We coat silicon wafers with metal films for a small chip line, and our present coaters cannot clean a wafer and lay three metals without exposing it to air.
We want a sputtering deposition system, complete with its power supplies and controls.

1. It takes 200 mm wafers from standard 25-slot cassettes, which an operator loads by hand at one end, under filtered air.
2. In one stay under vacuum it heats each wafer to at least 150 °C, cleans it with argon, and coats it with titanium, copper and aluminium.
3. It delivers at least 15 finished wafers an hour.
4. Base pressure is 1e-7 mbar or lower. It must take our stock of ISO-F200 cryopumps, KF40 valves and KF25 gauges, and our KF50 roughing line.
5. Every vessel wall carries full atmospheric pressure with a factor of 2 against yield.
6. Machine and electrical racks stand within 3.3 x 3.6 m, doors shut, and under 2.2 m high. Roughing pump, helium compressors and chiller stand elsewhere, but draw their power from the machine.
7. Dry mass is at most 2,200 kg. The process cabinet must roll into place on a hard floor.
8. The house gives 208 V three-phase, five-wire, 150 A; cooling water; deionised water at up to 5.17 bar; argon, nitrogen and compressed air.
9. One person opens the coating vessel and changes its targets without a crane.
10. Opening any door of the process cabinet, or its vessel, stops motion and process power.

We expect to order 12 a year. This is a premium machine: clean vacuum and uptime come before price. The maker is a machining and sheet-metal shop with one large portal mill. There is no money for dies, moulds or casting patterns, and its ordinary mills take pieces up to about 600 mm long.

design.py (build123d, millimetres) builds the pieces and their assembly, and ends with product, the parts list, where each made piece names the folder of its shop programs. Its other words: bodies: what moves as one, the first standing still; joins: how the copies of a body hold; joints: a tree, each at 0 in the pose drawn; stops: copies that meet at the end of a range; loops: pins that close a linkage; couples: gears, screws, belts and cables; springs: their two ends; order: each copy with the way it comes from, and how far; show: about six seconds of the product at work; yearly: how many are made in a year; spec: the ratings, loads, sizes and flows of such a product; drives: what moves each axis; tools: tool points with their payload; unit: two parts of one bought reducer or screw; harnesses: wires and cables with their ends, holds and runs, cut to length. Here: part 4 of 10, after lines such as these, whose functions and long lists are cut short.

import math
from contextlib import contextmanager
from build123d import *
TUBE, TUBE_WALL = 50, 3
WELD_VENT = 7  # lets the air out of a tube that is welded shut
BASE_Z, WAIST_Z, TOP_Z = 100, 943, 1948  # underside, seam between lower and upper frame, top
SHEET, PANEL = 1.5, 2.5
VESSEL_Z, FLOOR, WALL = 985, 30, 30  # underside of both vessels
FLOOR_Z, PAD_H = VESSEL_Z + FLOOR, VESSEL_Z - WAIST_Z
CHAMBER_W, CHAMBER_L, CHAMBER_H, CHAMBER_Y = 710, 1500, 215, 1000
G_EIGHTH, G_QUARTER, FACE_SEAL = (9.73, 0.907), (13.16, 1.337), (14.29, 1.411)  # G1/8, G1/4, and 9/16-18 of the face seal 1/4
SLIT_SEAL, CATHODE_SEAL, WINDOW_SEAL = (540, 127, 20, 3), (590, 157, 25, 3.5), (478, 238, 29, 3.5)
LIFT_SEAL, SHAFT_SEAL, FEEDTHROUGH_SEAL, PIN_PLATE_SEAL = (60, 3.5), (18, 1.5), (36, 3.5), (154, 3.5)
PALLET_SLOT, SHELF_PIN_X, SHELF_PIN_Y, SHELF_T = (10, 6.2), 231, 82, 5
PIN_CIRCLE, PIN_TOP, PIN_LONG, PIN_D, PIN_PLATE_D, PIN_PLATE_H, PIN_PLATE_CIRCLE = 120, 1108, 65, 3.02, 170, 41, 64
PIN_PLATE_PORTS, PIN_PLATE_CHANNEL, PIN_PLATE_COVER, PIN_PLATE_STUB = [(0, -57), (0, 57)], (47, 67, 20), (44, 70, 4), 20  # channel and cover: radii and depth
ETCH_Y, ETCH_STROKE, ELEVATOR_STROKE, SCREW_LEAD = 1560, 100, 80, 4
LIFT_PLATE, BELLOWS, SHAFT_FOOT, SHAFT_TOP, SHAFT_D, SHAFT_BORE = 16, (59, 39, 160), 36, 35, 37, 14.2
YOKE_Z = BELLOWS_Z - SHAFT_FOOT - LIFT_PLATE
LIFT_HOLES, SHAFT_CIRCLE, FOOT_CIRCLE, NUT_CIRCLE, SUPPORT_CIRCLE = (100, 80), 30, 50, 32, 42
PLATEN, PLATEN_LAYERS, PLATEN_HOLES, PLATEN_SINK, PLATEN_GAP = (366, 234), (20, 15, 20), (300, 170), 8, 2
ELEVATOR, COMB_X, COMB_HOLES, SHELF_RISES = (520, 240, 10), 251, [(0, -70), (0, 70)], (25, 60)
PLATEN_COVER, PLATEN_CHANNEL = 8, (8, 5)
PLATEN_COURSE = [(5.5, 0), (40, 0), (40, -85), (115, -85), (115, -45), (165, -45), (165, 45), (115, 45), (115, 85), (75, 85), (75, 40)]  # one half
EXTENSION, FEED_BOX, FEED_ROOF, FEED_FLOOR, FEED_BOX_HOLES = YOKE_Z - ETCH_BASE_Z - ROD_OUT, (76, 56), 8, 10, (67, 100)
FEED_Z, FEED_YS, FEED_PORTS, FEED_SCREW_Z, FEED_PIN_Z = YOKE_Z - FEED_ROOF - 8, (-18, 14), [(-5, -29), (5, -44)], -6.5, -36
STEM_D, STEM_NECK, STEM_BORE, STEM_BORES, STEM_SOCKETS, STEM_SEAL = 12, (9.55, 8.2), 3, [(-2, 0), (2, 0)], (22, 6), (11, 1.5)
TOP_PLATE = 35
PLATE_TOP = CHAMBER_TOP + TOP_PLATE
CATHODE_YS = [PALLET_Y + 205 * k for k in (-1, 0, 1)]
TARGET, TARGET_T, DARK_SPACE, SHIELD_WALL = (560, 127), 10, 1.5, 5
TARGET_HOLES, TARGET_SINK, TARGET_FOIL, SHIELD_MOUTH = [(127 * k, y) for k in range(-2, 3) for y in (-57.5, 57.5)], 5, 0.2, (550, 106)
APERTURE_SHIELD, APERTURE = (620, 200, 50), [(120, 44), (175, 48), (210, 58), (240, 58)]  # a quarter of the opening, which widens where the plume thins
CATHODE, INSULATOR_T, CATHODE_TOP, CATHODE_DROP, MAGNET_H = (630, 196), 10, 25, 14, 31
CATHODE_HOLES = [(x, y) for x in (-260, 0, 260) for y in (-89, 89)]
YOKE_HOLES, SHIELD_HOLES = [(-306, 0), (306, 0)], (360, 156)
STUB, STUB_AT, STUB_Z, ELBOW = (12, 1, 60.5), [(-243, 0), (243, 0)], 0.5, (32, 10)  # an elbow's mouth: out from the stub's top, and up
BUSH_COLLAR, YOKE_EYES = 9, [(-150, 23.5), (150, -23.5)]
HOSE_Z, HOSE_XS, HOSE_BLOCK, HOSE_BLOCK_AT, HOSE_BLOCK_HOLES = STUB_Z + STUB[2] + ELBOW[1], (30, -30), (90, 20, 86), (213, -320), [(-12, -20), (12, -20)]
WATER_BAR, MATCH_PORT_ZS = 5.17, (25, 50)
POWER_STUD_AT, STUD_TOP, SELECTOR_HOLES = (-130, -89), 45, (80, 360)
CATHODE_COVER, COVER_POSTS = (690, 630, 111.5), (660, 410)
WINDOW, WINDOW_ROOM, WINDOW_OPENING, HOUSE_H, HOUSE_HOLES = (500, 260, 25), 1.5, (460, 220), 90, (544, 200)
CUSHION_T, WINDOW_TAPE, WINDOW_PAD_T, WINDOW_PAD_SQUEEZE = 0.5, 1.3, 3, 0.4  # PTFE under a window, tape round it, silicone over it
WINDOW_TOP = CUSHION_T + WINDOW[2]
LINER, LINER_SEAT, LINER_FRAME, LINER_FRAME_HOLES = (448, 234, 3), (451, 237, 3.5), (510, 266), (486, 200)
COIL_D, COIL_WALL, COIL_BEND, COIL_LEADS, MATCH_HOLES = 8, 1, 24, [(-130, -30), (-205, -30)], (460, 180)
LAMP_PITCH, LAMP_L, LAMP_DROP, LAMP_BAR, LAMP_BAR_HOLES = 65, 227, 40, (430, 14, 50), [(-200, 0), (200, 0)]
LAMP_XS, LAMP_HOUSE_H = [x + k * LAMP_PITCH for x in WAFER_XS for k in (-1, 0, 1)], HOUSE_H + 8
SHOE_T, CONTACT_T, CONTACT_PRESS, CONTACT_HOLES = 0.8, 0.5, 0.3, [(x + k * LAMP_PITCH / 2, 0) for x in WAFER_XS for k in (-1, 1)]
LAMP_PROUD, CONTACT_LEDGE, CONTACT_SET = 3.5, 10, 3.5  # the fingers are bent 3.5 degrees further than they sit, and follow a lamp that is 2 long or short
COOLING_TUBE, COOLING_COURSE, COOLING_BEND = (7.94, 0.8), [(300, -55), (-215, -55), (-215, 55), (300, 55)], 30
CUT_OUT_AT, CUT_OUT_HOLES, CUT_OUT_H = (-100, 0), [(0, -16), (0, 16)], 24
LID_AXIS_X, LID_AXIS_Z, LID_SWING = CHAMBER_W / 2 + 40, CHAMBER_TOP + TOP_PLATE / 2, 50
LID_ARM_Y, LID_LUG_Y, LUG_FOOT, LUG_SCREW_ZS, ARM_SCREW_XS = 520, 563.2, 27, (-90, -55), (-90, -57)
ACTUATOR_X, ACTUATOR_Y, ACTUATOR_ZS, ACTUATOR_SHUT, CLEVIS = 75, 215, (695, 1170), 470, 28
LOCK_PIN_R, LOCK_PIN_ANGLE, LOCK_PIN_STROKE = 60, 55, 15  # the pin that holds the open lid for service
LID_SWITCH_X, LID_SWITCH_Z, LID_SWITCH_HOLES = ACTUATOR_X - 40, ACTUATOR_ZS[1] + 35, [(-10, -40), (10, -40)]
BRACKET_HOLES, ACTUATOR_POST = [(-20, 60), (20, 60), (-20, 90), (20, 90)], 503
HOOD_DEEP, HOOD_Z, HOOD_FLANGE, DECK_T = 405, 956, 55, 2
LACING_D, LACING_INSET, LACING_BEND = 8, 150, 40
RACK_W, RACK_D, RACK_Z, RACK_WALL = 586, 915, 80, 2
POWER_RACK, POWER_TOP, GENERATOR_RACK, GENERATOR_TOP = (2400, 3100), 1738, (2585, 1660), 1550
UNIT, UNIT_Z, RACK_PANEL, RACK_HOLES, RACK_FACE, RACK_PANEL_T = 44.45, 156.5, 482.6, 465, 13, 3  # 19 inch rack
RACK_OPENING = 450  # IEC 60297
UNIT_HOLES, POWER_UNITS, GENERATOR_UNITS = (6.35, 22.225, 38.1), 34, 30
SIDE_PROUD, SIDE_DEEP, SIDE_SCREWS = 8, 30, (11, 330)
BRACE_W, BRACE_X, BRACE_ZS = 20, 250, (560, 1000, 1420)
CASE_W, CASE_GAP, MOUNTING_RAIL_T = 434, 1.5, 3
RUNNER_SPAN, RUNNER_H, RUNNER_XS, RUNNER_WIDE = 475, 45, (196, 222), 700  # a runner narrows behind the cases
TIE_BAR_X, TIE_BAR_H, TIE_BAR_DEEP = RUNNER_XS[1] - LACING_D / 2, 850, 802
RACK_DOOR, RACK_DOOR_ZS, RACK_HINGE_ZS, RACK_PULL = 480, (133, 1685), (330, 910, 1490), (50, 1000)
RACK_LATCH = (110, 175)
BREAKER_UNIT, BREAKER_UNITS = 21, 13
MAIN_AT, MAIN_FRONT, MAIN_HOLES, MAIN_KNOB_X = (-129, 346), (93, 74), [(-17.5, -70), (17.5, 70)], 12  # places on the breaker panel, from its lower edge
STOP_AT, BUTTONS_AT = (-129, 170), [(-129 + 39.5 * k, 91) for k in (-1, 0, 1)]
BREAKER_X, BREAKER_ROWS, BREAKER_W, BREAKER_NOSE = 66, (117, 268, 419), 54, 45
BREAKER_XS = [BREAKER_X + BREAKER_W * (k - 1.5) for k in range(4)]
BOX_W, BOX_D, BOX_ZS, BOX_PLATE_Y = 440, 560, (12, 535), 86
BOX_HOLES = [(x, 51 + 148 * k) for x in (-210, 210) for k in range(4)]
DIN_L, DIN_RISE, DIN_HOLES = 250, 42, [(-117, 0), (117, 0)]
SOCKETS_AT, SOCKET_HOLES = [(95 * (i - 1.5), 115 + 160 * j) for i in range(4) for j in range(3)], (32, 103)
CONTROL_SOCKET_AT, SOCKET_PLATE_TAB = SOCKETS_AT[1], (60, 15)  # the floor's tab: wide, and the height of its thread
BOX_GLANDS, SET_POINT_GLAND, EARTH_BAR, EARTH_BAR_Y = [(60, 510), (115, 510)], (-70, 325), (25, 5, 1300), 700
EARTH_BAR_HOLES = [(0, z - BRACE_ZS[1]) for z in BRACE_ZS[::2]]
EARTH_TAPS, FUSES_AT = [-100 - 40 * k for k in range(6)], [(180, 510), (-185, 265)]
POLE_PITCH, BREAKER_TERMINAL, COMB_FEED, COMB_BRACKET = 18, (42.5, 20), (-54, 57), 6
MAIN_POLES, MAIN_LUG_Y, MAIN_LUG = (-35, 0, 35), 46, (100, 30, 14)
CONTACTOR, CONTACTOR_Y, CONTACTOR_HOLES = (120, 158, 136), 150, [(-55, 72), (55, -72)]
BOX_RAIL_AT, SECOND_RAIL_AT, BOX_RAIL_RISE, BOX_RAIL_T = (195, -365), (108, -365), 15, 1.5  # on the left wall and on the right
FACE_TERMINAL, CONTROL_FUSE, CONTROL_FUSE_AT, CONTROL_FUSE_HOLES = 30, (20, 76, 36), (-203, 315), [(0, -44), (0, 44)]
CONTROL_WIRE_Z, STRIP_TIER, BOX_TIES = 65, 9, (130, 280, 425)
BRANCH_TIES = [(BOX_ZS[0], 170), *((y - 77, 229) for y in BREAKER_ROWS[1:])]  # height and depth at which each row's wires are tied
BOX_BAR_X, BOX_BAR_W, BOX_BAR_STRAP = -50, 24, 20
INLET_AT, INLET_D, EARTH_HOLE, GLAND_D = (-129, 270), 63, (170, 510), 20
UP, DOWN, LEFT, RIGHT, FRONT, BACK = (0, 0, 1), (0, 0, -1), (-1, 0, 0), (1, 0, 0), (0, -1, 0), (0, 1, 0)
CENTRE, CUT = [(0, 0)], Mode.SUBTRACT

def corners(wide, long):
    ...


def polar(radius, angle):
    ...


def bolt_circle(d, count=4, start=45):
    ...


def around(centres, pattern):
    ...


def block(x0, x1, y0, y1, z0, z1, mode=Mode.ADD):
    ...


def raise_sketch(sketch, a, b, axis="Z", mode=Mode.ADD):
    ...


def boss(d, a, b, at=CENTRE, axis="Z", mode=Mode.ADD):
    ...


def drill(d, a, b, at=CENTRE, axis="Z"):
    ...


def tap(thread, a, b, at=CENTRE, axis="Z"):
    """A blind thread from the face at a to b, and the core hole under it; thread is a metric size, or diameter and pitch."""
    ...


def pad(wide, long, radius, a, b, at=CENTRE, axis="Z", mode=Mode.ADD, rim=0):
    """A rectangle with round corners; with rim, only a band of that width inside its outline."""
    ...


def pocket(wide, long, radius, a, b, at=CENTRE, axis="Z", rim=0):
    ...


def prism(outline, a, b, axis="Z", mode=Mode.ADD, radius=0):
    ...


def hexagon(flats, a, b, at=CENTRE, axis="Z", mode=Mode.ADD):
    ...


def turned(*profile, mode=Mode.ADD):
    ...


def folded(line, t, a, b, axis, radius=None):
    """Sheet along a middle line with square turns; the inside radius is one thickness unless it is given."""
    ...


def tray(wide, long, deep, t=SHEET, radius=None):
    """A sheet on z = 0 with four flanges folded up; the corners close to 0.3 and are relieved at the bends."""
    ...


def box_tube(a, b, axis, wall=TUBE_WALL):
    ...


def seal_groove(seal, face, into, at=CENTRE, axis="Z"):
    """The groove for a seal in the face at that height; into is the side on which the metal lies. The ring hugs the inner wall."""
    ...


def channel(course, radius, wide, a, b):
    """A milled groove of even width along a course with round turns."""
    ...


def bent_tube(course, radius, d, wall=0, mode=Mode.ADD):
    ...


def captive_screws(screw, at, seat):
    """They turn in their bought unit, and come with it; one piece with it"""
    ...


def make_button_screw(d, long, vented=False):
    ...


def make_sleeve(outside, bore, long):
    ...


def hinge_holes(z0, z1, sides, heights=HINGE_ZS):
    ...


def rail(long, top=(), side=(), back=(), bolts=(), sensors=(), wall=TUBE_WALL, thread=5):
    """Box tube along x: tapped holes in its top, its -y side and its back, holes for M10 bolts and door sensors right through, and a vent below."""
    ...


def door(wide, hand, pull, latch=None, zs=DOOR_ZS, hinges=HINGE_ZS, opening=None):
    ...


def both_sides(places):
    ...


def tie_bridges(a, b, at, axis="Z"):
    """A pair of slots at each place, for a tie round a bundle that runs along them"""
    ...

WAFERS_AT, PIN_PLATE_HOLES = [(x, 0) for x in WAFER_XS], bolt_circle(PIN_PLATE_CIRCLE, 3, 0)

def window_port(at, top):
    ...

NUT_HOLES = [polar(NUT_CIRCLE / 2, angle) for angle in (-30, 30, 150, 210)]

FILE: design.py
def make_bias_matching_network():
    """Its flange lies on z = 0, and its sprung output pin points to -z."""
    with BuildPart() as part:
        pad(FEED_BOX[0], EXTENSION - 4, 3, 0, 3)
        pad(160, 84, 3, 3, 120)
        drill(4.5, 0, 3, corners(*FEED_BOX_HOLES))
        boss(5, -FEED_BOX[1] / 2 - FEED_YS[0] - 9, 0, [(0, FEED_Z + FEED_PIN_Z - YOKE_Z + EXTENSION / 2)])
        boss(15.88, 80, 98, [(0, 80)], "X")  # N jack
        pad(12, 31, 2, 80, 84, [(0, 35)], "X")  # control socket
    return part.part


def make_elevator_screw():
    with BuildPart() as part:
        turned((0, -51), (4, -51), (4, -36), (5, -36), (5, 0), (6, 0), (6, 150), (0, 150))
    return part.part


def make_elevator_nut():
    with BuildPart() as part:
        turned((6.2, -10), (20, -10), (20, 0), (12, 0), (12, 30), (6.2, 30))
        block(-20, 20, -15, 15, -10, 30, Mode.INTERSECT)
        drill(4.5, -10, 0, NUT_HOLES)
    return part.part


def make_screw_support():
    with BuildPart() as part:
        turned((8.55, -29), (26, -29), (26, -19), (17, -19), (17, -2), (8.55, -2))
        block(-21, 21, -21, 21, -29, 0, Mode.INTERSECT)
        drill(4.5, -29, -19, bolt_circle(SUPPORT_CIRCLE))
    return part.part


COMB_SCREWS = around([(-COMB_X, 0), (COMB_X, 0)], COMB_HOLES)
SHELF_PINS = [(SHELF_PIN_X - COMB_X, y) for y in (-SHELF_PIN_Y, SHELF_PIN_Y)]


def make_screw_support_inner():
    with BuildPart() as part:
        turned((5, -31), (8.5, -31), (8.5, 0), (5, 0))
    return part.part


def make_elevator_plate():
    with BuildPart() as part:
        pad(*ELEVATOR[:2], 10, 0, ELEVATOR[2])
        drill(PIN_PLATE_D + 6, 0, ELEVATOR[2], WAFERS_AT)
        drill(4.5, 0, ELEVATOR[2], bolt_circle(SHAFT_CIRCLE))
        drill(5.5, 0, ELEVATOR[2], COMB_SCREWS)
        drill(10, 0, 4, COMB_SCREWS)
    return part.part


def make_elevator_comb():
    """Its two shelves point to -x."""
    with BuildPart() as part:
        block(-8, 8, -90, 90, 0, SHELF_RISES[1] + 6)
        for rise in SHELF_RISES:
            block(-28, -8, -90, 90, rise - SHELF_T, rise)
        drill(6, 0, SHELF_RISES[1], SHELF_PINS)
        tap(5, 0, 16, COMB_HOLES)
    return part.part


PIN_FOOT = PIN_TOP - PIN_LONG - FLOOR_Z


def make_pin_plate():
    """The elevator sets the lower pallet down on it. Both seams of the water channel's cover lie inside the seal, in the room's air."""
    with BuildPart() as part:
        boss(PIN_PLATE_D, 0, PIN_PLATE_H)
        for inner, outer, deep in (PIN_PLATE_CHANNEL, PIN_PLATE_COVER):
            turned((inner, 0), (outer, 0), (outer, deep), (inner, deep), mode=CUT)
        seal_groove(PIN_PLATE_SEAL, 0, 1)
        tap(6, 0, 17, PIN_PLATE_HOLES)
        drill(3, PIN_FOOT, PIN_PLATE_H, bolt_circle(PIN_CIRCLE))
        drill(2.8, PIN_FOOT - 1, PIN_FOOT, bolt_circle(PIN_CIRCLE))
    return part.part


def make_pin_plate_cover():
    """Its two stubs lead the water through the lock's floor."""
    inner, outer, thick = PIN_PLATE_COVER
    with BuildPart() as part:
        add(make_sleeve(2 * outer - 0.2, 2 * inner + 0.2, thick))
        boss(PIN_PLATE_STUB, -FLOOR, 0, PIN_PLATE_PORTS)
        drill(8, -FLOOR, thick, PIN_PLATE_PORTS)
        tap(G_QUARTER, -FLOOR, 10 - FLOOR, PIN_PLATE_PORTS)
    return part.part


def make_lift_pin():
    with BuildPart() as part:
        turned((0, 0), (1.2, 0), (PIN_D / 2, 1), (PIN_D / 2, PIN_LONG - 1), (1, PIN_LONG), (0, PIN_LONG))
    return part.part


def platen_layer(thick, holes):
    pad(*PLATEN, 15, 0, thick)
    drill(holes, 0, thick, corners(*PLATEN_HOLES))


def make_platen_base():
    """Its earthed rim is the platen's dark-space shield."""
    thick, (wide, long), rim = PLATEN_LAYERS[0], (size + 2 * PLATEN_GAP for size in PLATEN), sum(PLATEN_LAYERS) - PLATEN_GAP
    with BuildPart() as part:
        pad(wide + 2 * SHIELD_WALL, long + 2 * SHIELD_WALL, 15 + PLATEN_GAP + SHIELD_WALL, 0, rim)
        pocket(wide, long, 15 + PLATEN_GAP, thick, rim)
        drill(6, 0, thick, corners(*PLATEN_HOLES))
        drill(SHAFT_BORE, 0, thick)
        seal_groove(SHAFT_SEAL, thick, -1)
        drill(4.5, 0, thick, bolt_circle(SHAFT_CIRCLE))
        drill(7.5, 12, thick, bolt_circle(SHAFT_CIRCLE))
    return part.part


def make_platen_insulator():
    with BuildPart() as part:
        platen_layer(PLATEN_LAYERS[1], 10.5)
        drill(SHAFT_BORE, 0, PLATEN_LAYERS[1])
    return part.part


def make_platen_cover():
    """Brazed under the platen's channel, with the stem in its socket."""
    with BuildPart() as part:
        platen_layer(PLATEN_COVER, 6.6)
        seal_groove(SHAFT_SEAL, 0, 1)
        drill(STEM_D + 0.1, 0, STEM_SOCKETS[1])
        drill(4, 0, PLATEN_COVER, [(1.5 * x, y) for x, y in STEM_BORES])
    return part.part


def make_etch_platen():
    thick = PLATEN_LAYERS[2] - PLATEN_COVER
    with BuildPart() as part:
        platen_layer(thick, 6.6)
        drill(11, thick - PLATEN_SINK, thick, corners(*PLATEN_HOLES))
        channel(PLATEN_COURSE + [(-x, y) for x, y in PLATEN_COURSE[::-1]], 15, PLATEN_CHANNEL[0], 0, PLATEN_CHANNEL[1])
    return part.part

# ================================================================ Top plate, cathodes and sources


def make_top_plate():
    cathodes, source = [(0, y - CHAMBER_Y) for y in CATHODE_YS], [(0, ETCH_Y - CHAMBER_Y)]
    grow = 2 * (DARK_SPACE + SHIELD_WALL) + 1
    with BuildPart() as part:
        pad(CHAMBER_W, CHAMBER_L, 0, 0, TOP_PLATE)
        pocket(TARGET[0] + grow, TARGET[1] + grow, 10 + grow / 2, 0, TOP_PLATE, cathodes)
        seal_groove(CATHODE_SEAL, TOP_PLATE, -1, cathodes)
        tap(6, TOP_PLATE, TOP_PLATE - 15, around(cathodes, CATHODE_HOLES) + around(cathodes[1:2], corners(*COVER_POSTS)))
        tap(5, TOP_PLATE, TOP_PLATE - 12, around(around(cathodes[1:2], [HOSE_BLOCK_AT]), HOSE_BLOCK_HOLES))
        tap(5, 0, 12, around(cathodes, corners(*SHIELD_HOLES)))
        window_port(source, TOP_PLATE)
        pocket(*LINER_SEAT[:2], 5, 0, LINER_SEAT[2], source)
        tap(5, 0, 12, around(source, corners(*LINER_FRAME_HOLES)))
        tap(12, TOP_PLATE, TOP_PLATE - 23, [(LID_AXIS_X + x, y) for x in ARM_SCREW_XS for y in (-LID_ARM_Y, LID_ARM_Y)])
        tap(12, TOP_PLATE, TOP_PLATE - 23, around([(ACTUATOR_X, ACTUATOR_Y - CHAMBER_Y)], BRACKET_HOLES))
        tap(12, TOP_PLATE, TOP_PLATE - 23, corners(CHAMBER_W - 80, CHAMBER_L - 80))  # for lifting eyes
    return part.part


def make_cathode_insulator():
    with BuildPart() as part:
        pad(CATHODE[0] + 4, CATHODE[1] + 4, 10, 0, INSULATOR_T)
        pocket(TARGET[0] + 2 * DARK_SPACE, TARGET[1] + 2 * DARK_SPACE, 10 + DARK_SPACE, 0, INSULATOR_T)
        drill(10, 0, INSULATOR_T, CATHODE_HOLES)
    return part.part


def make_insulating_bush():
    """Its collar and its shank each give over 10 of creepage, for 1000 V."""
    with BuildPart() as part:
        turned((3.2, BUSH_COLLAR), (9, BUSH_COLLAR), (9, 0), (4.95, 0), (4.95, -24), (4.6, -24.5), (3.2, -24.5))
    return part.part


MAGNET_Z, MAGNET_RING, MAGNET_BAR = CATHODE_TOP - MAGNET_H, (548, 103, 45), (452, 20, 8)
CHANNEL, CHANNEL_W, COVER_SEAT, COVER_SEAT_W = (496, 57, 23), 10, (506, 67, 28), 20  # two ways of 10 x 6.5: 1.5 m/s at 12 l/min


def make_cathode_body():
    """z = 0 is the top plate's upper face. The water runs between the magnet rows, behind the racetrack."""
    with BuildPart() as part:
        pad(*CATHODE, 8, INSULATOR_T, CATHODE_TOP)
        pad(*TARGET, 10, -CATHODE_DROP, INSULATOR_T)
        pocket(*MAGNET_RING, MAGNET_Z, CATHODE_TOP, rim=14)
        pocket(*MAGNET_BAR, MAGNET_Z, CATHODE_TOP)
        pocket(*CHANNEL, MAGNET_Z, STUB_Z, rim=CHANNEL_W)
        pocket(*COVER_SEAT, STUB_Z, CATHODE_TOP, rim=COVER_SEAT_W)
        tap(4, -CATHODE_DROP, 12 - CATHODE_DROP, TARGET_HOLES)
        seal_groove(CATHODE_SEAL, INSULATOR_T, 1)
        drill(10, INSULATOR_T, CATHODE_TOP, CATHODE_HOLES)
        drill(5, INSULATOR_T, CATHODE_TOP, YOKE_HOLES)
        drill(8, INSULATOR_T, CATHODE_TOP, [POWER_STUD_AT])
    return part.part


def make_channel_cover():
    with BuildPart() as part:
        pad(COVER_SEAT[0] - 0.2, COVER_SEAT[1] - 0.2, COVER_SEAT[2] - 0.1, 0, 3, rim=COVER_SEAT_W - 0.2)
        drill(STUB[0] + 0.1, 0, 3, STUB_AT)
    return part.part


def make_water_stub():
    return make_sleeve(STUB[0], STUB[0] - 2 * STUB[1], STUB[2])


def make_hose_elbow():
    """Its origin lies on the stub's top, and its mouth looks along +x."""
    reach, arm = ELBOW[0], [(0, ELBOW[1])]
    with BuildPart() as part:
        boss(19, -20, ELBOW[1] + 9)
        boss(17, 0, reach, arm, "X")
        hexagon(22, -20, -6)
        hexagon(22, reach - 14, reach, arm, "X")
        drill(10, 0, ELBOW[1] + 5)
        drill(STUB[0], -20, 0)
        drill(STUB[0], reach - 20, reach, arm, "X")
        boss(8, reach - 20, reach, arm, "X")  # supports the hose's wall
        drill(6.5, 0, reach, arm, "X")
    return part.part


def make_hose_block():
    """Fills a notch in the cathode cover, so that this lifts off over the hoses."""
    wide, thick, high = HOSE_BLOCK
    with BuildPart() as part:
        pad(wide, thick, 0, 0, high)
        block(-wide / 2, wide / 2, -1.5 * thick, 0, 0, 10)
        drill(STUB[0], -thick, thick, [(x, HOSE_Z) for x in HOSE_XS], "Y")
        drill(5.5, 0, 10, HOSE_BLOCK_HOLES)
    return part.part


def make_power_stud():
    """Screws into a cathode's flange; the selector's contact slides over its pin."""
    with BuildPart() as part:
        turned((0, -13), (3.2, -13), (4, -12.2), (4, -3), (3.1, -3), (3.1, 0), (7, 0), (7, 12), (4, 12), (4, STUD_TOP - 2), (3, STUD_TOP), (0, STUD_TOP))
        drill(4, -7, 7, [(0, 6)], "X")  # for a tommy bar
    return part.part


STUDS_AT = [(0, y - CATHODE_YS[1]) for y in CATHODE_YS]


def make_cathode_selector():
    """Stands on the cover and plugs onto the three studs: lifting the cover parts the cathodes from their supplies."""
    foot = CATHODE_TOP - CATHODE_COVER[2]
    with BuildPart() as part:
        pad(110, 440, 4, 0, 70)
        boss(20, foot + 14, 0, STUDS_AT)
        drill(8, foot, foot + STUD_TOP + 2, STUDS_AT)
        drill(5, 0, 10, corners(*SELECTOR_HOLES))
        boss(29, 55, 80, [(-170, 35), (-110, 35)], "X")  # a 7-16 jack for each supply
        boss(12, 55, 70, [(-50, 35)], "X")  # control socket
    return part.part


def make_magnet_ring():
    with BuildPart() as part:
        pad(MAGNET_RING[0] - 0.4, MAGNET_RING[1] - 0.4, MAGNET_RING[2] - 0.2, 0, MAGNET_H, rim=13.6)
    return part.part


def make_magnet_bar():
    with BuildPart() as part:
        pad(MAGNET_BAR[0] - 0.4, MAGNET_BAR[1] - 0.4, MAGNET_BAR[2], 0, MAGNET_H)
    return part.part


def make_magnet_yoke():
    with BuildPart() as part:
        pad(CATHODE[0], TARGET[1], 8, 0, 10)
        drill(16, 0, 10, STUB_AT)
        drill(5.5, 0, 10, YOKE_HOLES)
        drill(8, 0, 10, YOKE_EYES)  # M8 for lifting eyes
    return part.part


def target():
    """Screwed to the cathode from the vacuum side, outside the racetrack and behind the dark-space shield's lip."""
    with BuildPart() as part:
        pad(*TARGET, 10, -TARGET_T, 0)
        drill(5, -TARGET_T, 0, TARGET_HOLES)
        drill(8, -TARGET_T, TARGET_SINK - TARGET_T, TARGET_HOLES)
    return part.part


def make_target_foil():
    """Leads the target's heat into the cathode."""
    with BuildPart() as part:
        pad(*TARGET, 10, -TARGET_FOIL, 0)
        drill(5, -TARGET_FOIL, 0, TARGET_HOLES)
    return part.part


def make_titanium_target():
    return target()


def make_copper_target():
    return target()


def make_aluminium_target():
    return target()


def make_dark_space_shield():
    wide, long, radius = TARGET[0] + 2 * DARK_SPACE, TARGET[1] + 2 * DARK_SPACE, 10 + DARK_SPACE
    with BuildPart() as part:
        pad(wide + 2 * SHIELD_WALL, long + 2 * SHIELD_WALL, radius + SHIELD_WALL, 0, TOP_PLATE - 1)
        pad(wide + 40, long + 40, 20, -12, 0)
        pocket(wide, long, radius, TOP_PLATE - CATHODE_DROP - TARGET_T - 2, TOP_PLATE)
        pocket(*SHIELD_MOUTH, radius, -12, TOP_PLATE)
        drill(5.5, -12, 0, corners(*SHIELD_HOLES))
    return part.part


def make_aperture_shield():
    """Hangs round a cathode: its walls part the targets, and its opening trims the plume to an even film that ends within the scan."""
    half = [(x, -y) for x, y in APERTURE] + APERTURE[::-1]
    with BuildPart() as part:
        add(tray(*APERTURE_SHIELD))
        prism(half + [(-x, -y) for x, y in half], 0, SHEET, mode=CUT, radius=8)
        drill(6, 0, SHEET, corners(*SHIELD_HOLES))
    return part.part


def make_cover_standoff():
    high = CATHODE_COVER[2] - SHEET
    with BuildPart() as part:
        hexagon(10, 0, high)
        boss(6, -10, 0)
        drill(6, high - 12, high)
    return part.part


def make_cathode_cover():
    """Drawn on its back."""
    wide, long, high = CATHODE_COVER
    selector = [(POWER_STUD_AT[0], -POWER_STUD_AT[1])]
    with BuildPart() as part:
        add(tray(wide, long, high - 1))
        drill(6.6, 0, SHEET, corners(*COVER_POSTS))
        drill(22, 0, SHEET, around(selector, STUDS_AT))
        drill(5.5, 0, SHEET, around(selector, corners(*SELECTOR_HOLES)))
        pocket(HOSE_BLOCK[0] + 2, 2 * HOSE_BLOCK[2] + 2, 1, 0, long / 2, [(HOSE_BLOCK_AT[0], high)], "Y")
    return part.part


def make_quartz_window():
    with BuildPart() as part:
        pad(*WINDOW[:2], 20, 0, WINDOW[2])
    return part.part


def make_window_tape():
    """Wound round the window's edge, it centres the glass in its housing."""
    with BuildPart() as part:
        pad(WINDOW[0] + 2 * WINDOW_TAPE, WINDOW[1] + 2 * WINDOW_TAPE, 20 + WINDOW_TAPE, 3, 22, rim=WINDOW_TAPE)
    return part.part


def window_gasket(thick):
    """A frame outside the seal that keeps the glass off the metal."""
    with BuildPart() as part:
        pad(WINDOW[0] + 2, WINDOW[1] + 2, 20, 0, thick, rim=9)
    return part.part


def make_window_cushion():
    return window_gasket(CUSHION_T)


def make_window_pad():
    return window_gasket(WINDOW_PAD_T)


def make_window_liner():
    """Takes the etch's deposit in the window's place, and is changed with the shields; the room over it is pumped past its ends."""
    with BuildPart() as part:
        pad(*LINER[:2], 5, 0, LINER[2])
    return part.part


def make_liner_frame():
    with BuildPart() as part:
        pad(*LINER_FRAME, 20, 0, SHEET)
        pocket(*WINDOW_OPENING, 20, 0, SHEET)
        drill(6, 0, SHEET, corners(*LINER_FRAME_HOLES))
    return part.part


def window_house(high=HOUSE_H):
    """An upturned tub whose shoulder keeps a window on its seal, through a soft pad."""
    wide, long, thick = *WINDOW[:2], WINDOW_TOP + WINDOW_PAD_T - WINDOW_PAD_SQUEEZE
    pad(wide + 24, long + 24, 20, 0, high)
    pad(HOUSE_HOLES[0] + 20, long + 24, 20, 0, 12)
    pocket(wide + 2 * WINDOW_ROOM, long + 2 * WINDOW_ROOM, 20, 0, thick)
    pocket(wide - 20, long - 20, 15, thick, HOUSE_H - 8)
    drill(6.6, 0, 12, corners(*HOUSE_HOLES))


def make_source_housing():
    with BuildPart() as part:
        window_house()
        drill(20, 0, HOUSE_H, COIL_LEADS)
        drill(5, HOUSE_H - 8, HOUSE_H, corners(*MATCH_HOLES))
    return part.part


def coil_course():
    """Two flat turns that lie on the window; both leads rise."""
    (x0, y0), (x1, y1), top = *COIL_LEADS, HOUSE_H - WINDOW_TOP + 10
    return [(x0, y0, top), (x0, y0), (150, y0), (150, 40), (-170, 40), (-170, -85), (205, -85), (205, 85), (x1, 85), (x1, y1), (x1, y1, top)]


COIL_COURSE = coil_course()


def make_source_coil():
    with BuildPart() as part:
        bent_tube(COIL_COURSE, COIL_BEND, COIL_D, COIL_WALL)
    return part.part


def make_coil_bush():
    with BuildPart() as part:
        turned((0, 3), (13, 3), (13, 0), (10.04, 0), (10.04, -13), (9.5, -14), (0, -14))
        drill(COIL_D - 0.05, -14, 3)
    return part.part


def make_matching_network():
    end = MATCH_HOLES[0] / 2 + 10
    with BuildPart() as part:
        pad(MATCH_HOLES[0] + 20, MATCH_HOLES[1] + 20, 3, 0, 3)
        pad(MATCH_HOLES[0] + 20, MATCH_HOLES[1] - 20, 3, 3, 140)
        drill(30, 0, 4, COIL_LEADS)
        drill(COIL_D, 0, 14, COIL_LEADS)
        for (x, y), z in zip(COIL_LEADS, MATCH_PORT_ZS):  # the coil's water passes through it, from two push-in ports
            boss(14, end, end + 20, [(y, z)], "X")
            drill(6, 0, z + 4, [(x, y)])
            drill(5.8, x, end + 20, [(y, z)], "X")
            drill(8, end + 4, end + 20, [(y, z)], "X")
        drill(5.5, 0, 3, corners(*MATCH_HOLES))
        boss(29, MATCH_HOLES[0] / 2, MATCH_HOLES[0] / 2 + 30, [(0, 80)], "X")  # 7-16 jack
        pad(31, 12, 2, end, end + 4, [(50, 80)], "X")  # control socket
    return part.part


COOLING_GROOVE = 8
COOLING_Z = LAMP_HOUSE_H - COOLING_GROOVE / 2


def make_lamp_house():
    with BuildPart() as part:
        window_house(LAMP_HOUSE_H)
        drill(4.5, 0, LAMP_HOUSE_H, LAMP_BAR_SCREWS)
        drill(16, 0, LAMP_HOUSE_H, LAMP_BARS_AT)  # M16 x 1.5 for the terminals
        tap(4, LAMP_HOUSE_H, LAMP_HOUSE_H - 9, around([CUT_OUT_AT], CUT_OUT_HOLES))
        with BuildLine(mode=Mode.PRIVATE) as middle:
            FilletPolyline(*[(x, y, COOLING_Z) for x, y in COOLING_COURSE], radius=COOLING_BEND)
        with BuildSketch(Plane((*COOLING_COURSE[0], COOLING_Z), x_dir=UP, z_dir=LEFT)) as groove:
            with Locations((COOLING_GROOVE / 2, 0)):
                SlotCenterToCenter(COOLING_GROOVE, COOLING_GROOVE)
        sweep(groove.sketch, middle.wire(), mode=CUT)
    return part.part


def make_lamp_cooling_tube():
    with BuildPart() as part:
        bent_tube(COOLING_COURSE, COOLING_BEND, *COOLING_TUBE)
    return part.part


LAMP_BARS_AT = [(0, side * (LAMP_L / 2 - LAMP_PROUD - LAMP_BAR[1] / 2)) for side in (-1, 1)]
LAMP_BAR_SCREWS = around(LAMP_BARS_AT, LAMP_BAR_HOLES)


def make_lamp_bar():
    """Hangs by its ends under the lamp house's roof; the lamps' caps stand out of its back, at +y, and the contact strip lies on its ledge."""
    long, thick, high = LAMP_BAR
    with BuildPart() as part:
        pad(long, thick, 0, -high, 0)
        pocket(15.2, 9.2, 2.5, -thick, thick, [(x, -LAMP_DROP) for x in LAMP_XS], "Y")
        pocket(long - 50, 2 * CONTACT_LEDGE, 6, -thick, thick, axis="Y")
        pocket(60, 2 * CONTACT_LEDGE + 14, 6, -thick, thick, axis="Y")  # the strip gives here under the terminal's pin
        tap(4, -CONTACT_LEDGE, -CONTACT_LEDGE - 11, CONTACT_HOLES)
        tap(4, 0, -11, LAMP_BAR_HOLES)
    return part.part


def make_lamp_contact():
    """A spine on z = 0, from which a spring finger is bent down onto each lamp's end."""
    back = LAMP_BAR[1] / 2 + LAMP_PROUD - CONTACT_PRESS + CONTACT_T / 2
    with BuildPart() as part:
        pad(2 * LAMP_XS[-1] + 9, 10, 0, 0, CONTACT_T)
        for x in LAMP_XS:
            folded([(0, CONTACT_T / 2), (back, CONTACT_T / 2), (back, CONTACT_LEDGE - LAMP_DROP - 2)], CONTACT_T, x - 4.5, x + 4.5, "X", 1)
        drill(4.3, 0, CONTACT_T, CONTACT_HOLES)
    return part.part


def make_lamp_cut_out():
    """Lies on the lamp house's roof, in the lamps' live lead."""
    with BuildPart() as part:
        pad(12, 42, 5, 0, 1)
        boss(22, 0, CUT_OUT_H)
        boss(5, CUT_OUT_H, CUT_OUT_H + 4, [(7, 0)])  # reset button
        drill(4.3, 0, 1, CUT_OUT_HOLES)
    return part.part


def make_lamp_terminal():
    roof = HOUSE_H - 8 - LAMP_HOUSE_H
    with BuildPart() as part:
        boss(4, roof - CONTACT_LEDGE + CONTACT_T - CONTACT_PRESS, 0)
        boss(16, roof + 2, 0)
        hexagon(22, 0, 6)
        boss(18, 6, 30)
        drill(10, 16, 30)  # shrouded socket
        boss(6, 16, 29)
    return part.part


def make_degas_lamp():
    with BuildPart() as part:
        boss(11, 20 - LAMP_L / 2, LAMP_L / 2 - 20, axis="Y")
        for end in (-1, 1):
            pad(15, 9, 2.5, end * (LAMP_L / 2 - 20), end * LAMP_L / 2, axis="Y")
    return part.part


# The lid hinge's pieces have their origin on its axis.
LOCK_PIN_AT = polar(LOCK_PIN_R, LOCK_PIN_ANGLE)


def make_lid_hinge_lug():
    wall = CHAMBER_W / 2 - LID_AXIS_X
    outline = [(wall, -110), (wall + LUG_FOOT, -110), (wall + LUG_FOOT, -42), (22, -20), (55, 35), (55, 70), (16, 70), (-22, 22), (-22, -24), (wall, -24)]
    with BuildPart() as part:
        prism(outline, -20, 20, "Y", radius=8.5)
        drill(26, -20, 20, axis="Y")
        drill(20, -20, 20, [LOCK_PIN_AT], "Y")  # M20 x 1.5
        drill(13.5, wall, 22, [(0, z) for z in LUG_SCREW_ZS], "X")
    return part.part


def make_lid_hinge_arm():
    seat = TOP_PLATE / 2
    outline = [(-110, seat), (-22, seat), (-22, -22), (22, -22), (22, 22), (2, 78), (-38, 78), (-38, seat + 25), (-110, seat + 25)]
    with BuildPart() as part:
        prism(outline, -20, 20, "Y", radius=8.5)
        drill(20, -20, 20, axis="Y")
        drill(12.5, -20, 20, [polar(LOCK_PIN_R, LOCK_PIN_ANGLE + LID_SWING)], "Y")
        drill(13.5, seat, seat + 25, [(x, 0) for x in ARM_SCREW_XS])
    return part.part


def make_lid_hinge_pin():
    """Pressed through the arm to its head; its journal runs in the lug's bush."""
    with BuildPart() as part:
        turned((0, -4), (13, -4), (13, 0), (10.02, 0), (10.02, 39), (9.98, 40), (9.98, 74), (9.2, 76), (0, 76))
    return part.part


def make_lid_lock_body():
    with BuildPart() as part:
        boss(20, -40, 20)
        hexagon(24, 0, 8)
        drill(12.1, -40, 20)
    return part.part


def make_lid_lock_pin():
    knob = 20 + LOCK_PIN_STROKE
    with BuildPart() as part:
        turned((0, -40), (5, -40), (6, -38), (6, knob), (10, knob), (10, knob + 12), (16.5, knob + 17), (16.5, knob + 23), (13, knob + 26), (0, knob + 26))
    return part.part


LID_SWITCH_AXIS, TONGUE_HOLES = [(0, 16)], [(18, 0), (30, 0)]
TONGUE_AT = (LID_SWITCH_X - ACTUATOR_X, CHAMBER_Y - CHAMBER_L / 2 - LID_SWITCH_AXIS[0][1] - ACTUATOR_Y)


def make_lid_switch():
    """Its back lies on z = 0. The tongue enters its head from +y and closes the contacts; drawing it out forces them open."""
    with BuildPart() as part:
        pad(31, 60, 2, 0, 30, [(0, -58)])
        pad(29, 20, 2, 1, 29, [(0, -20)])
        boss(12, -102, -88, LID_SWITCH_AXIS, "Y")  # M12 socket
        pocket(18, 4, 0, -32, -10, LID_SWITCH_AXIS, "Y")
        drill(4.3, 0, 30, LID_SWITCH_HOLES)
    return part.part


def make_lid_switch_tongue():
    """Hangs under the lid bracket, from z = 0."""
    with BuildPart() as part:
        block(-6, 36, -6, 6, -2, 0)
        block(-6, 6, -1, 1, -28, 0)
        drill(4.3, -2, 0, TONGUE_HOLES)
    return part.part


def make_lid_hinge_bush():
    with BuildPart() as part:
        turned((10.01, -3), (16, -3), (16, 0), (13.02, 0), (13.02, 28), (12.6, 29), (10.01, 29))
    return part.part


def actuator_tongue(root):
    """The blade for the actuator's clevis: its eye at the origin, its root at z = root."""
    neck, sunk = math.copysign(18, root), root + math.copysign(1, root)
    half = [(10, 0), (12, neck), (20, root), (25, root), (25, sunk)]
    with BuildSketch() as section:
        Polygon(*half, *[(-x, z) for x, z in half[::-1]], align=None)
        fillet([corner for corner in section.vertices() if 11 < abs(corner.X) < 21], 5.5)
    raise_sketch(section.sketch, -3, 3, "Y")
    boss(20, -3, 3, axis="Y")
    drill(10.1, -3, 3, axis="Y")


def make_lid_bracket():
    seat, heel = PLATE_TOP - ACTUATOR_ZS[1], LID_SWITCH_Z - ACTUATOR_ZS[1]
    with BuildPart() as part:
        block(-50, 35, -15, 105, seat, seat + 25)
        block(-50, 35, -15, 27, heel, seat)  # its underside carries the lid switch's tongue
        tap(4, heel, heel + 9, around([TONGUE_AT], TONGUE_HOLES))
        actuator_tongue(heel)
        drill(13.5, seat, seat + 25, BRACKET_HOLES)
    return part.part


def make_actuator_post():
    with BuildPart() as part:
        box_tube(0, ACTUATOR_POST, "Z")
        drill(WELD_VENT, 0, TUBE / 2, [(0, 40)], "X")
    return part.part


def make_actuator_foot():
    base = BASE_Z + TUBE + ACTUATOR_POST - ACTUATOR_ZS[0]
    with BuildPart() as part:
        pad(TUBE, TUBE, 5, base, base + 8)
        actuator_tongue(base + 8)
    return part.part


ACTUATOR_OUT = ACTUATOR_ZS[1] - ACTUATOR_ZS[0]


def make_lid_actuator_housing():
    with BuildPart() as part:
        pad(98, 52, 25, 18, 63, [(-23, 0)])  # gearbox
        boss(42, 63, 155, [(-46, 0)])  # motor
        boss(38, 63, ACTUATOR_SHUT - 22)
        block(-14, 14, -14, 14, 0, 18)
        boss(28, -14, 14, axis="Y")
        drill(10.2, -14, 14, axis="Y")
        block(-20, 20, -3.1, 3.1, -16, 12, CUT)
        drill(25.2, 61, ACTUATOR_SHUT)
    return part.part


def make_lid_actuator_rod():
    with BuildPart() as part:
        boss(25, 63 - ACTUATOR_SHUT, 12.5)
        boss(20, -CLEVIS / 2, CLEVIS / 2, axis="Y")
        drill(10.2, -CLEVIS / 2, CLEVIS / 2, axis="Y")
        block(-20, 20, -3.1, 3.1, -10.5, 13, CUT)
    return part.part


def make_clevis_pin():
    with BuildPart() as part:
        turned((0, 3), (7.5, 3), (7.5, 0), (5, 0), (5, -28.2), (4, -28.2), (4, -29.3), (5, -29.3), (5, -32), (0, -32))
    return part.part


def make_e_clip():
    with BuildPart() as part:
        add(make_sleeve(16, 8, 1))
        block(0, 8, -3.3, 3.3, 0, 1, CUT)
    return part.part


# ================================================================ Racks
# A panel's origin lies in the middle of its lower edge, on the rails; y is up and z points outward.

RACK_POST_X, RACK_SPAN, RACK_BAY = (RACK_W - TUBE) / 2, RACK_W - 2 * TUBE, RACK_D - 2 * TUBE


def rack_post(top, hinges=()):
    with BuildPart() as part:
        box_tube(0, top - RACK_Z, "Z", RACK_WALL)
        if hinges:
            drill(4, TUBE / 2 - RACK_WALL, TUBE / 2, hinge_holes(RACK_Z, top, (-1,), hinges), "Y")
    return part.part


def make_power_rack_post():
    return rack_post(POWER_TOP)


def make_power_rack_hinge_post():
    return rack_post(POWER_TOP, RACK_HINGE_ZS)


def make_generator_rack_post():
    return rack_post(GENERATOR_TOP)


def make_rack_cross_rail():
    return rail(RACK_SPAN, wall=RACK_WALL)


def make_rack_side_rail():
    """The side panel is screwed to its top, toward -y."""
    with BuildPart() as part:
        add(rail(RACK_BAY, wall=RACK_WALL))
        drill(4, 0, TUBE / 2, [(side * SIDE_SCREWS[1], -SIDE_SCREWS[0]) for side in (-1, 1)])
    return part.part


EARTH_BAR_SEAT = EARTH_BAR_Y - RACK_D / 2


def make_rack_brace():
    with BuildPart() as part:
        pad(BRACE_W, TUBE, RACK_WALL + 2, -RACK_BAY / 2, RACK_BAY / 2, axis="Y", rim=RACK_WALL)
        drill(5, -BRACE_W / 2, 0, [(EARTH_BAR_SEAT, 0)], "X")
    return part.part


def make_rack_runners():
    """Two angles and their ties, folded from one sheet and welded between the mounting rails; a case rests on z = 0, and y runs back from its panel."""
    web, floor, back = (RUNNER_SPAN - DECK_T) / 2, -DECK_T / 2, RACK_D - 2 * RACK_FACE - MOUNTING_RAIL_T
    with BuildPart() as part:
        folded([(-web, RUNNER_H), (-web, floor), (web, floor), (web, RUNNER_H)], DECK_T, MOUNTING_RAIL_T, back, "Y")
        for half, y0, y1 in ((RUNNER_XS[0], 60, 350), (RUNNER_XS[0], 400, RACK_D), (RUNNER_XS[1], RUNNER_WIDE, RACK_D)):
            pocket(2 * half, y1 - y0, 10, -DECK_T, 0, [(0, (y0 + y1) / 2)])
    return part.part


TIE_BAR_COURSE = [(-TIE_BAR_X, -TIE_BAR_H), (-TIE_BAR_X, 0), (TIE_BAR_X, 0), (TIE_BAR_X, -TIE_BAR_H)]


def make_rack_tie_bar():
    """Its legs are welded to the runners' edges and take the weight of the cables"""
    with BuildPart() as part:
        bent_tube(TIE_BAR_COURSE, LACING_BEND, LACING_D)
    return part.part


def mounting_rail(units):
    """A flat bar along y that is welded to a post along its +x edge, with the 19 inch row of holes on x = 0."""
    with BuildPart() as part:
        block((RACK_OPENING - RACK_HOLES) / 2, (RACK_SPAN - RACK_HOLES) / 2, 0, units * UNIT, -MOUNTING_RAIL_T, 0)
        drill(5, -MOUNTING_RAIL_T, 0, [(0, k * UNIT + y) for k in range(units) for y in UNIT_HOLES])
    return part.part


def make_power_mounting_rail():
    return mounting_rail(POWER_UNITS)


def make_generator_mounting_rail():
    return mounting_rail(GENERATOR_UNITS)


def rack_side(top):
    high = top - RACK_Z - 2 * TUBE
    with BuildPart() as part:
        add(tray(RACK_BAY - 2, high, SIDE_DEEP))
        drill(4.5, -high / 2, high / 2, [(side * SIDE_SCREWS[1], SIDE_PROUD + TUBE / 2 - SIDE_SCREWS[0]) for side in (-1, 1)], "Y")
    return part.part


def make_power_rack_side():
    return rack_side(POWER_TOP)


def make_generator_rack_side():
    return rack_side(GENERATOR_TOP)


def make_rack_top():
    with BuildPart() as part:
        pad(RACK_W - 2, RACK_D - 2, 4, 0, SHEET)
    return part.part


def make_power_rack_top():
    """Has the entry for the house's conduit, and slots that let the warm air out"""
    with BuildPart() as part:
        add(make_rack_top())
        drill(INLET_D + 0.5, 0, SHEET, [(INLET_AT[0], INLET_AT[1] + RACK_FACE - RACK_D / 2)])
        pocket(8, 150, 3, 0, SHEET, [(16 * (k - 9.5), 280) for k in range(20)])
    return part.part


def make_rack_door():
    return door(RACK_DOOR, 1, RACK_PULL, RACK_LATCH, RACK_DOOR_ZS, RACK_HINGE_ZS)


def make_name_strip():
    with BuildPart() as part:
        block(-RACK_PANEL / 2, RACK_PANEL / 2, 0, 50, 0, 10)
        block(-RACK_PANEL / 2, RACK_PANEL / 2, 3, 47, 8, 10, CUT)
    return part.part


def make_earth_bar():
    with BuildPart() as part:
        block(-EARTH_BAR[1], 0, -EARTH_BAR[0] / 2, EARTH_BAR[0] / 2, -EARTH_BAR[2] / 2, EARTH_BAR[2] / 2)
        drill(5.5, -EARTH_BAR[1], 0, EARTH_BAR_HOLES, "X")
        drill(6, -EARTH_BAR[1], 0, [(0, z) for z in EARTH_TAPS], "X")
    return part.part


def ear_holes(units):
    first, middle, last = UNIT_HOLES
    rows = {1: (middle,), 2: (middle, UNIT + middle), BREAKER_UNITS: (last, 3 * UNIT + last, 8 * UNIT + first, 11 * UNIT + first)}
    return [(side * RACK_HOLES / 2, y) for side in (-1, 1) for y in rows.get(units, (last, (units - 1) * UNIT + first))]


def rack_panel(units):
    block(-RACK_PANEL / 2, RACK_PANEL / 2, 0.4, units * UNIT - 0.4, 0, RACK_PANEL_T)
    drill(6, 0, RACK_PANEL_T, ear_holes(units))


def rack_case(units, deep, sockets=0):
    """A bought 19 inch unit, with captive screws in its ears."""
    rack_panel(units)
    captive_screws(make_button_screw(5, 10), ear_holes(units), RACK_PANEL_T)
    block(-CASE_W / 2, CASE_W / 2, CASE_GAP, units * UNIT - CASE_GAP, -deep, 0)
    if sockets:
        pocket(24, 16, 2, -deep, 3 - deep, [rear_socket(k) for k in range(sockets)])


def rear_socket(number):
    return 140 - 60 * number, UNIT / 2


def make_blank_panel_2u():
    with BuildPart() as part:
        rack_panel(2)
    return part.part


def make_blank_panel_5u():
    with BuildPart() as part:
        rack_panel(5)
    return part.part


def make_manifold_panel():
    with BuildPart() as part:
        rack_panel(3)
        drill(5.5, 0, RACK_PANEL_T, around([(x, 1.5 * UNIT) for x in (-150, -50, 50, 150)], [(x, y) for x in (-14, 14) for y in (-35, 0, 35)]))
    return part.part


BREAKER_ROWS_AT, MAIN_LUGS_AT = [(BREAKER_X, y) for y in BREAKER_ROWS], [(0, -MAIN_LUG_Y), (0, MAIN_LUG_Y)]


def make_breaker_panel():
    with BuildPart() as part:
        rack_panel(BREAKER_UNITS)
        pocket(MAIN_FRONT[0] + 1, MAIN_FRONT[1] + 1, 1, 0, RACK_PANEL_T, [MAIN_AT])
        pocket(4 * BREAKER_W + 1, BREAKER_NOSE + 1, 0.5, 0, RACK_PANEL_T, BREAKER_ROWS_AT)
        drill(22.3, 0, RACK_PANEL_T, [STOP_AT])
        drill(16.2, 0, RACK_PANEL_T, BUTTONS_AT)
        drill(4.5, 0, RACK_PANEL_T, BOX_HOLES)
    return part.part


def make_distribution_box_side():
    """The right one: its web lies on x = 0, the middle of its depth on z = 0."""
    end = (BOX_D - DECK_T) / 2
    with BuildPart() as part:
        folded([(-20, -end), (-DECK_T / 2, -end), (-DECK_T / 2, end), (-20, end)], DECK_T, *BOX_ZS, "Y")
        drill(4, -BOX_D / 2, BOX_D / 2, [(x - BOX_W / 2, y) for x, y in BOX_HOLES if x > 0])
        for (y, z), side in ((BOX_RAIL_AT, -1), (SECOND_RAIL_AT, 1)):
            drill(4, -DECK_T, 0, [(y, x + side * (z + BOX_D / 2)) for x, _ in DIN_HOLES], "X")
    return part.part


def make_distribution_box_lid():
    with BuildPart() as part:
        block(-BOX_W / 2, BOX_W / 2, 0, BOX_D, 0, DECK_T)
        drill(INLET_D + 0.5, 0, DECK_T, [INLET_AT])
    return part.part


def make_distribution_box_floor():
    (wide, high), back = SOCKET_PLATE_TAB, BOX_D - DECK_T / 2
    with BuildPart() as part:
        block(-BOX_W / 2, BOX_W / 2, 0, BOX_D, 0, DECK_T)
        pocket(wide + 2 * DECK_T, 6 * DECK_T, 0, 0, DECK_T, [(0, BOX_D)])
        folded([(BOX_D - 4 * DECK_T, DECK_T / 2), (back, DECK_T / 2), (back, DECK_T + high + 10)], DECK_T, -wide / 2, wide / 2, "X")
        drill(4, BOX_D - DECK_T, BOX_D, [(0, DECK_T + high)], "Y")
        drill(GLAND_D + 0.5, 0, DECK_T, [*BOX_GLANDS, SET_POINT_GLAND])
        drill(12, 0, DECK_T, [EARTH_HOLE])
        tie_bridges(0, DECK_T, [(MAIN_AT[0], deep) for deep in BOX_TIES] + [(x, BRANCH_TIES[0][1]) for x in BREAKER_XS])
    return part.part


def make_box_tie_bar():
    """A channel, open but for a strap at its free end, that is welded to the box's side; its flanges carry the wires of the two upper breaker rows"""
    wall, web = BOX_W / 2 - DECK_T, -BOX_BAR_W / 2 - 3 * DECK_T
    low, high = (y - DECK_T / 2 for y, _ in BRANCH_TIES[1:])
    with BuildPart() as part:
        folded([(low, BOX_BAR_W / 2), (low, web), (high, web), (high, BOX_BAR_W / 2)], DECK_T, BOX_BAR_X, wall, "X")
        block(BOX_BAR_X + BOX_BAR_STRAP, wall, low - DECK_T, high + DECK_T, web - DECK_T, -BOX_BAR_W / 2, CUT)
        tie_bridges(low - DECK_T, high + DECK_T, [(x, 0) for x in BREAKER_XS], "Y")
    return part.part


def make_breaker_plate():
    with BuildPart() as part:
        block(DECK_T - BOX_W / 2, BOX_W / 2 - DECK_T, BOX_ZS[0] + 40, BOX_ZS[1] - 40, -PANEL, 0)
        drill(4, -PANEL, 0, around(BREAKER_ROWS_AT, DIN_HOLES) + around([MAIN_AT], MAIN_HOLES))
        drill(4, -PANEL, 0, [(MAIN_AT[0] - x, CONTACTOR_Y + y) for x, y in CONTACTOR_HOLES] + around([CONTROL_FUSE_AT], CONTROL_FUSE_HOLES))
        pocket(4 * BREAKER_W + 10, 54, 10, -PANEL, 0, [(BREAKER_X, y) for y in (BREAKER_ROWS[0] - 84, *(row + 67 for row in BREAKER_ROWS))])  # wireways
        pocket(MAIN_LUG[0] + 2, MAIN_LUG[1] + 2, 2, -PANEL, 0, around([MAIN_AT], MAIN_LUGS_AT))
    return part.part

SOCKET_PLATE_HOLES = [*BOX_HOLES, (0, BOX_ZS[0] + SOCKET_PLATE_TAB[1])]
POWER_SOCKETS_AT = [at for at in SOCKETS_AT if at != CONTROL_SOCKET_AT]


def make_socket_plate():
    with BuildPart() as part:
        block(-BOX_W / 2, BOX_W / 2, *BOX_ZS, 0, PANEL)
        drill(4.5, 0, PANEL, SOCKET_PLATE_HOLES)
        pocket(35, 86, 3, 0, PANEL, SOCKETS_AT)
        drill(4, 0, PANEL, around(SOCKETS_AT, corners(*SOCKET_HOLES)))
        drill(13, 0, PANEL, FUSES_AT)
    return part.part


def socket_housing():
    pad(43, 113, 4, 0, 4)
    pad(43, 93, 6, 4, 26)
    pad(40, 90, 5, 26, 28)  # gasket
    pocket(34, 84, 3, 24, 28)
    pad(34, 84, 3, -16, 0)
    pad(27, 68, 3, 24, 36)  # contact insert
    boss(4.5, 24, 27, corners(27, 77.5))  # its screws, or coding pins
    captive_screws(make_button_screw(4, 8), corners(*SOCKET_HOLES), 4)
    for end in (-1, 1):  # locking levers
        for side in (-1, 1):
            prism([(end * 14, 10), (end * 30, 10), (end * 68, 32), (end * 62, 40), (end * 14, 24)], side * 21.5, side * 26, "X")
        block(-26, 26, end * 58, end * 68, 30, 40)


def make_power_socket():
    with BuildPart() as part:
        socket_housing()
        pocket(10, 4, 0, 26, 36, corners(27, 22))
        drill(8, 24, 36, [(0, y) for y in (-25, 25)] + both_sides([(7, 0)]))
        drill(3, 24, 36, [(0, -12), (0, 12)])
    return part.part


def make_control_socket():
    with BuildPart() as part:
        socket_housing()
        drill(3, 24, 36, both_sides([(6, 7 * (k - 3.5)) for k in range(8)]))
    return part.part


def make_din_rail(rise, floor=1):
    """A 35 mm top-hat rail whose face stands rise above the plate."""
    with BuildPart() as part:
        pad(DIN_L, 27, 0, 0, rise)
        pad(DIN_L, 35, 0, rise - 1, rise)
        pocket(DIN_L, 25, 0, floor, rise)
        drill(4.5, 0, floor, DIN_HOLES)
    return part.part


def din_foot(wide, x=0):
    """The hook and the sprung catch that hold a device on the rail's face at z = 0."""
    for side in (-1, 1):
        prism([(side * 17.55, 0), (side * 17.55, -1), (side * 16.8, -1), (side * 16.8, -2), (side * 17.55, -5), (side * 20, -5), (side * 20, 0)], x - wide / 2, x + wide / 2, "X")


POLE_XS = (-POLE_PITCH, 0, POLE_PITCH)


def make_branch_breaker():
    wide, (top, terminal) = BREAKER_W - 0.6, BREAKER_TERMINAL
    with BuildPart() as part:
        pad(wide, 2 * top, 0, 0, 43.5)
        pad(wide, BREAKER_NOSE, 0, 43.5, 62)
        din_foot(wide)
        pad(9, 14, 0, 62, 66, [(x, -6) for x in POLE_XS])  # toggles and their tie bar
        pad(BREAKER_W - 3, 7, 1, 63, 71, [(0, -15)])
        for side in (-1, 1):  # terminals and their screws
            drill(7, side * (top - 12), side * top, [(x, terminal) for x in POLE_XS], "Y")
            drill(7, 36, 43.5, [(x, side * (top - 8)) for x in POLE_XS])
    return part.part
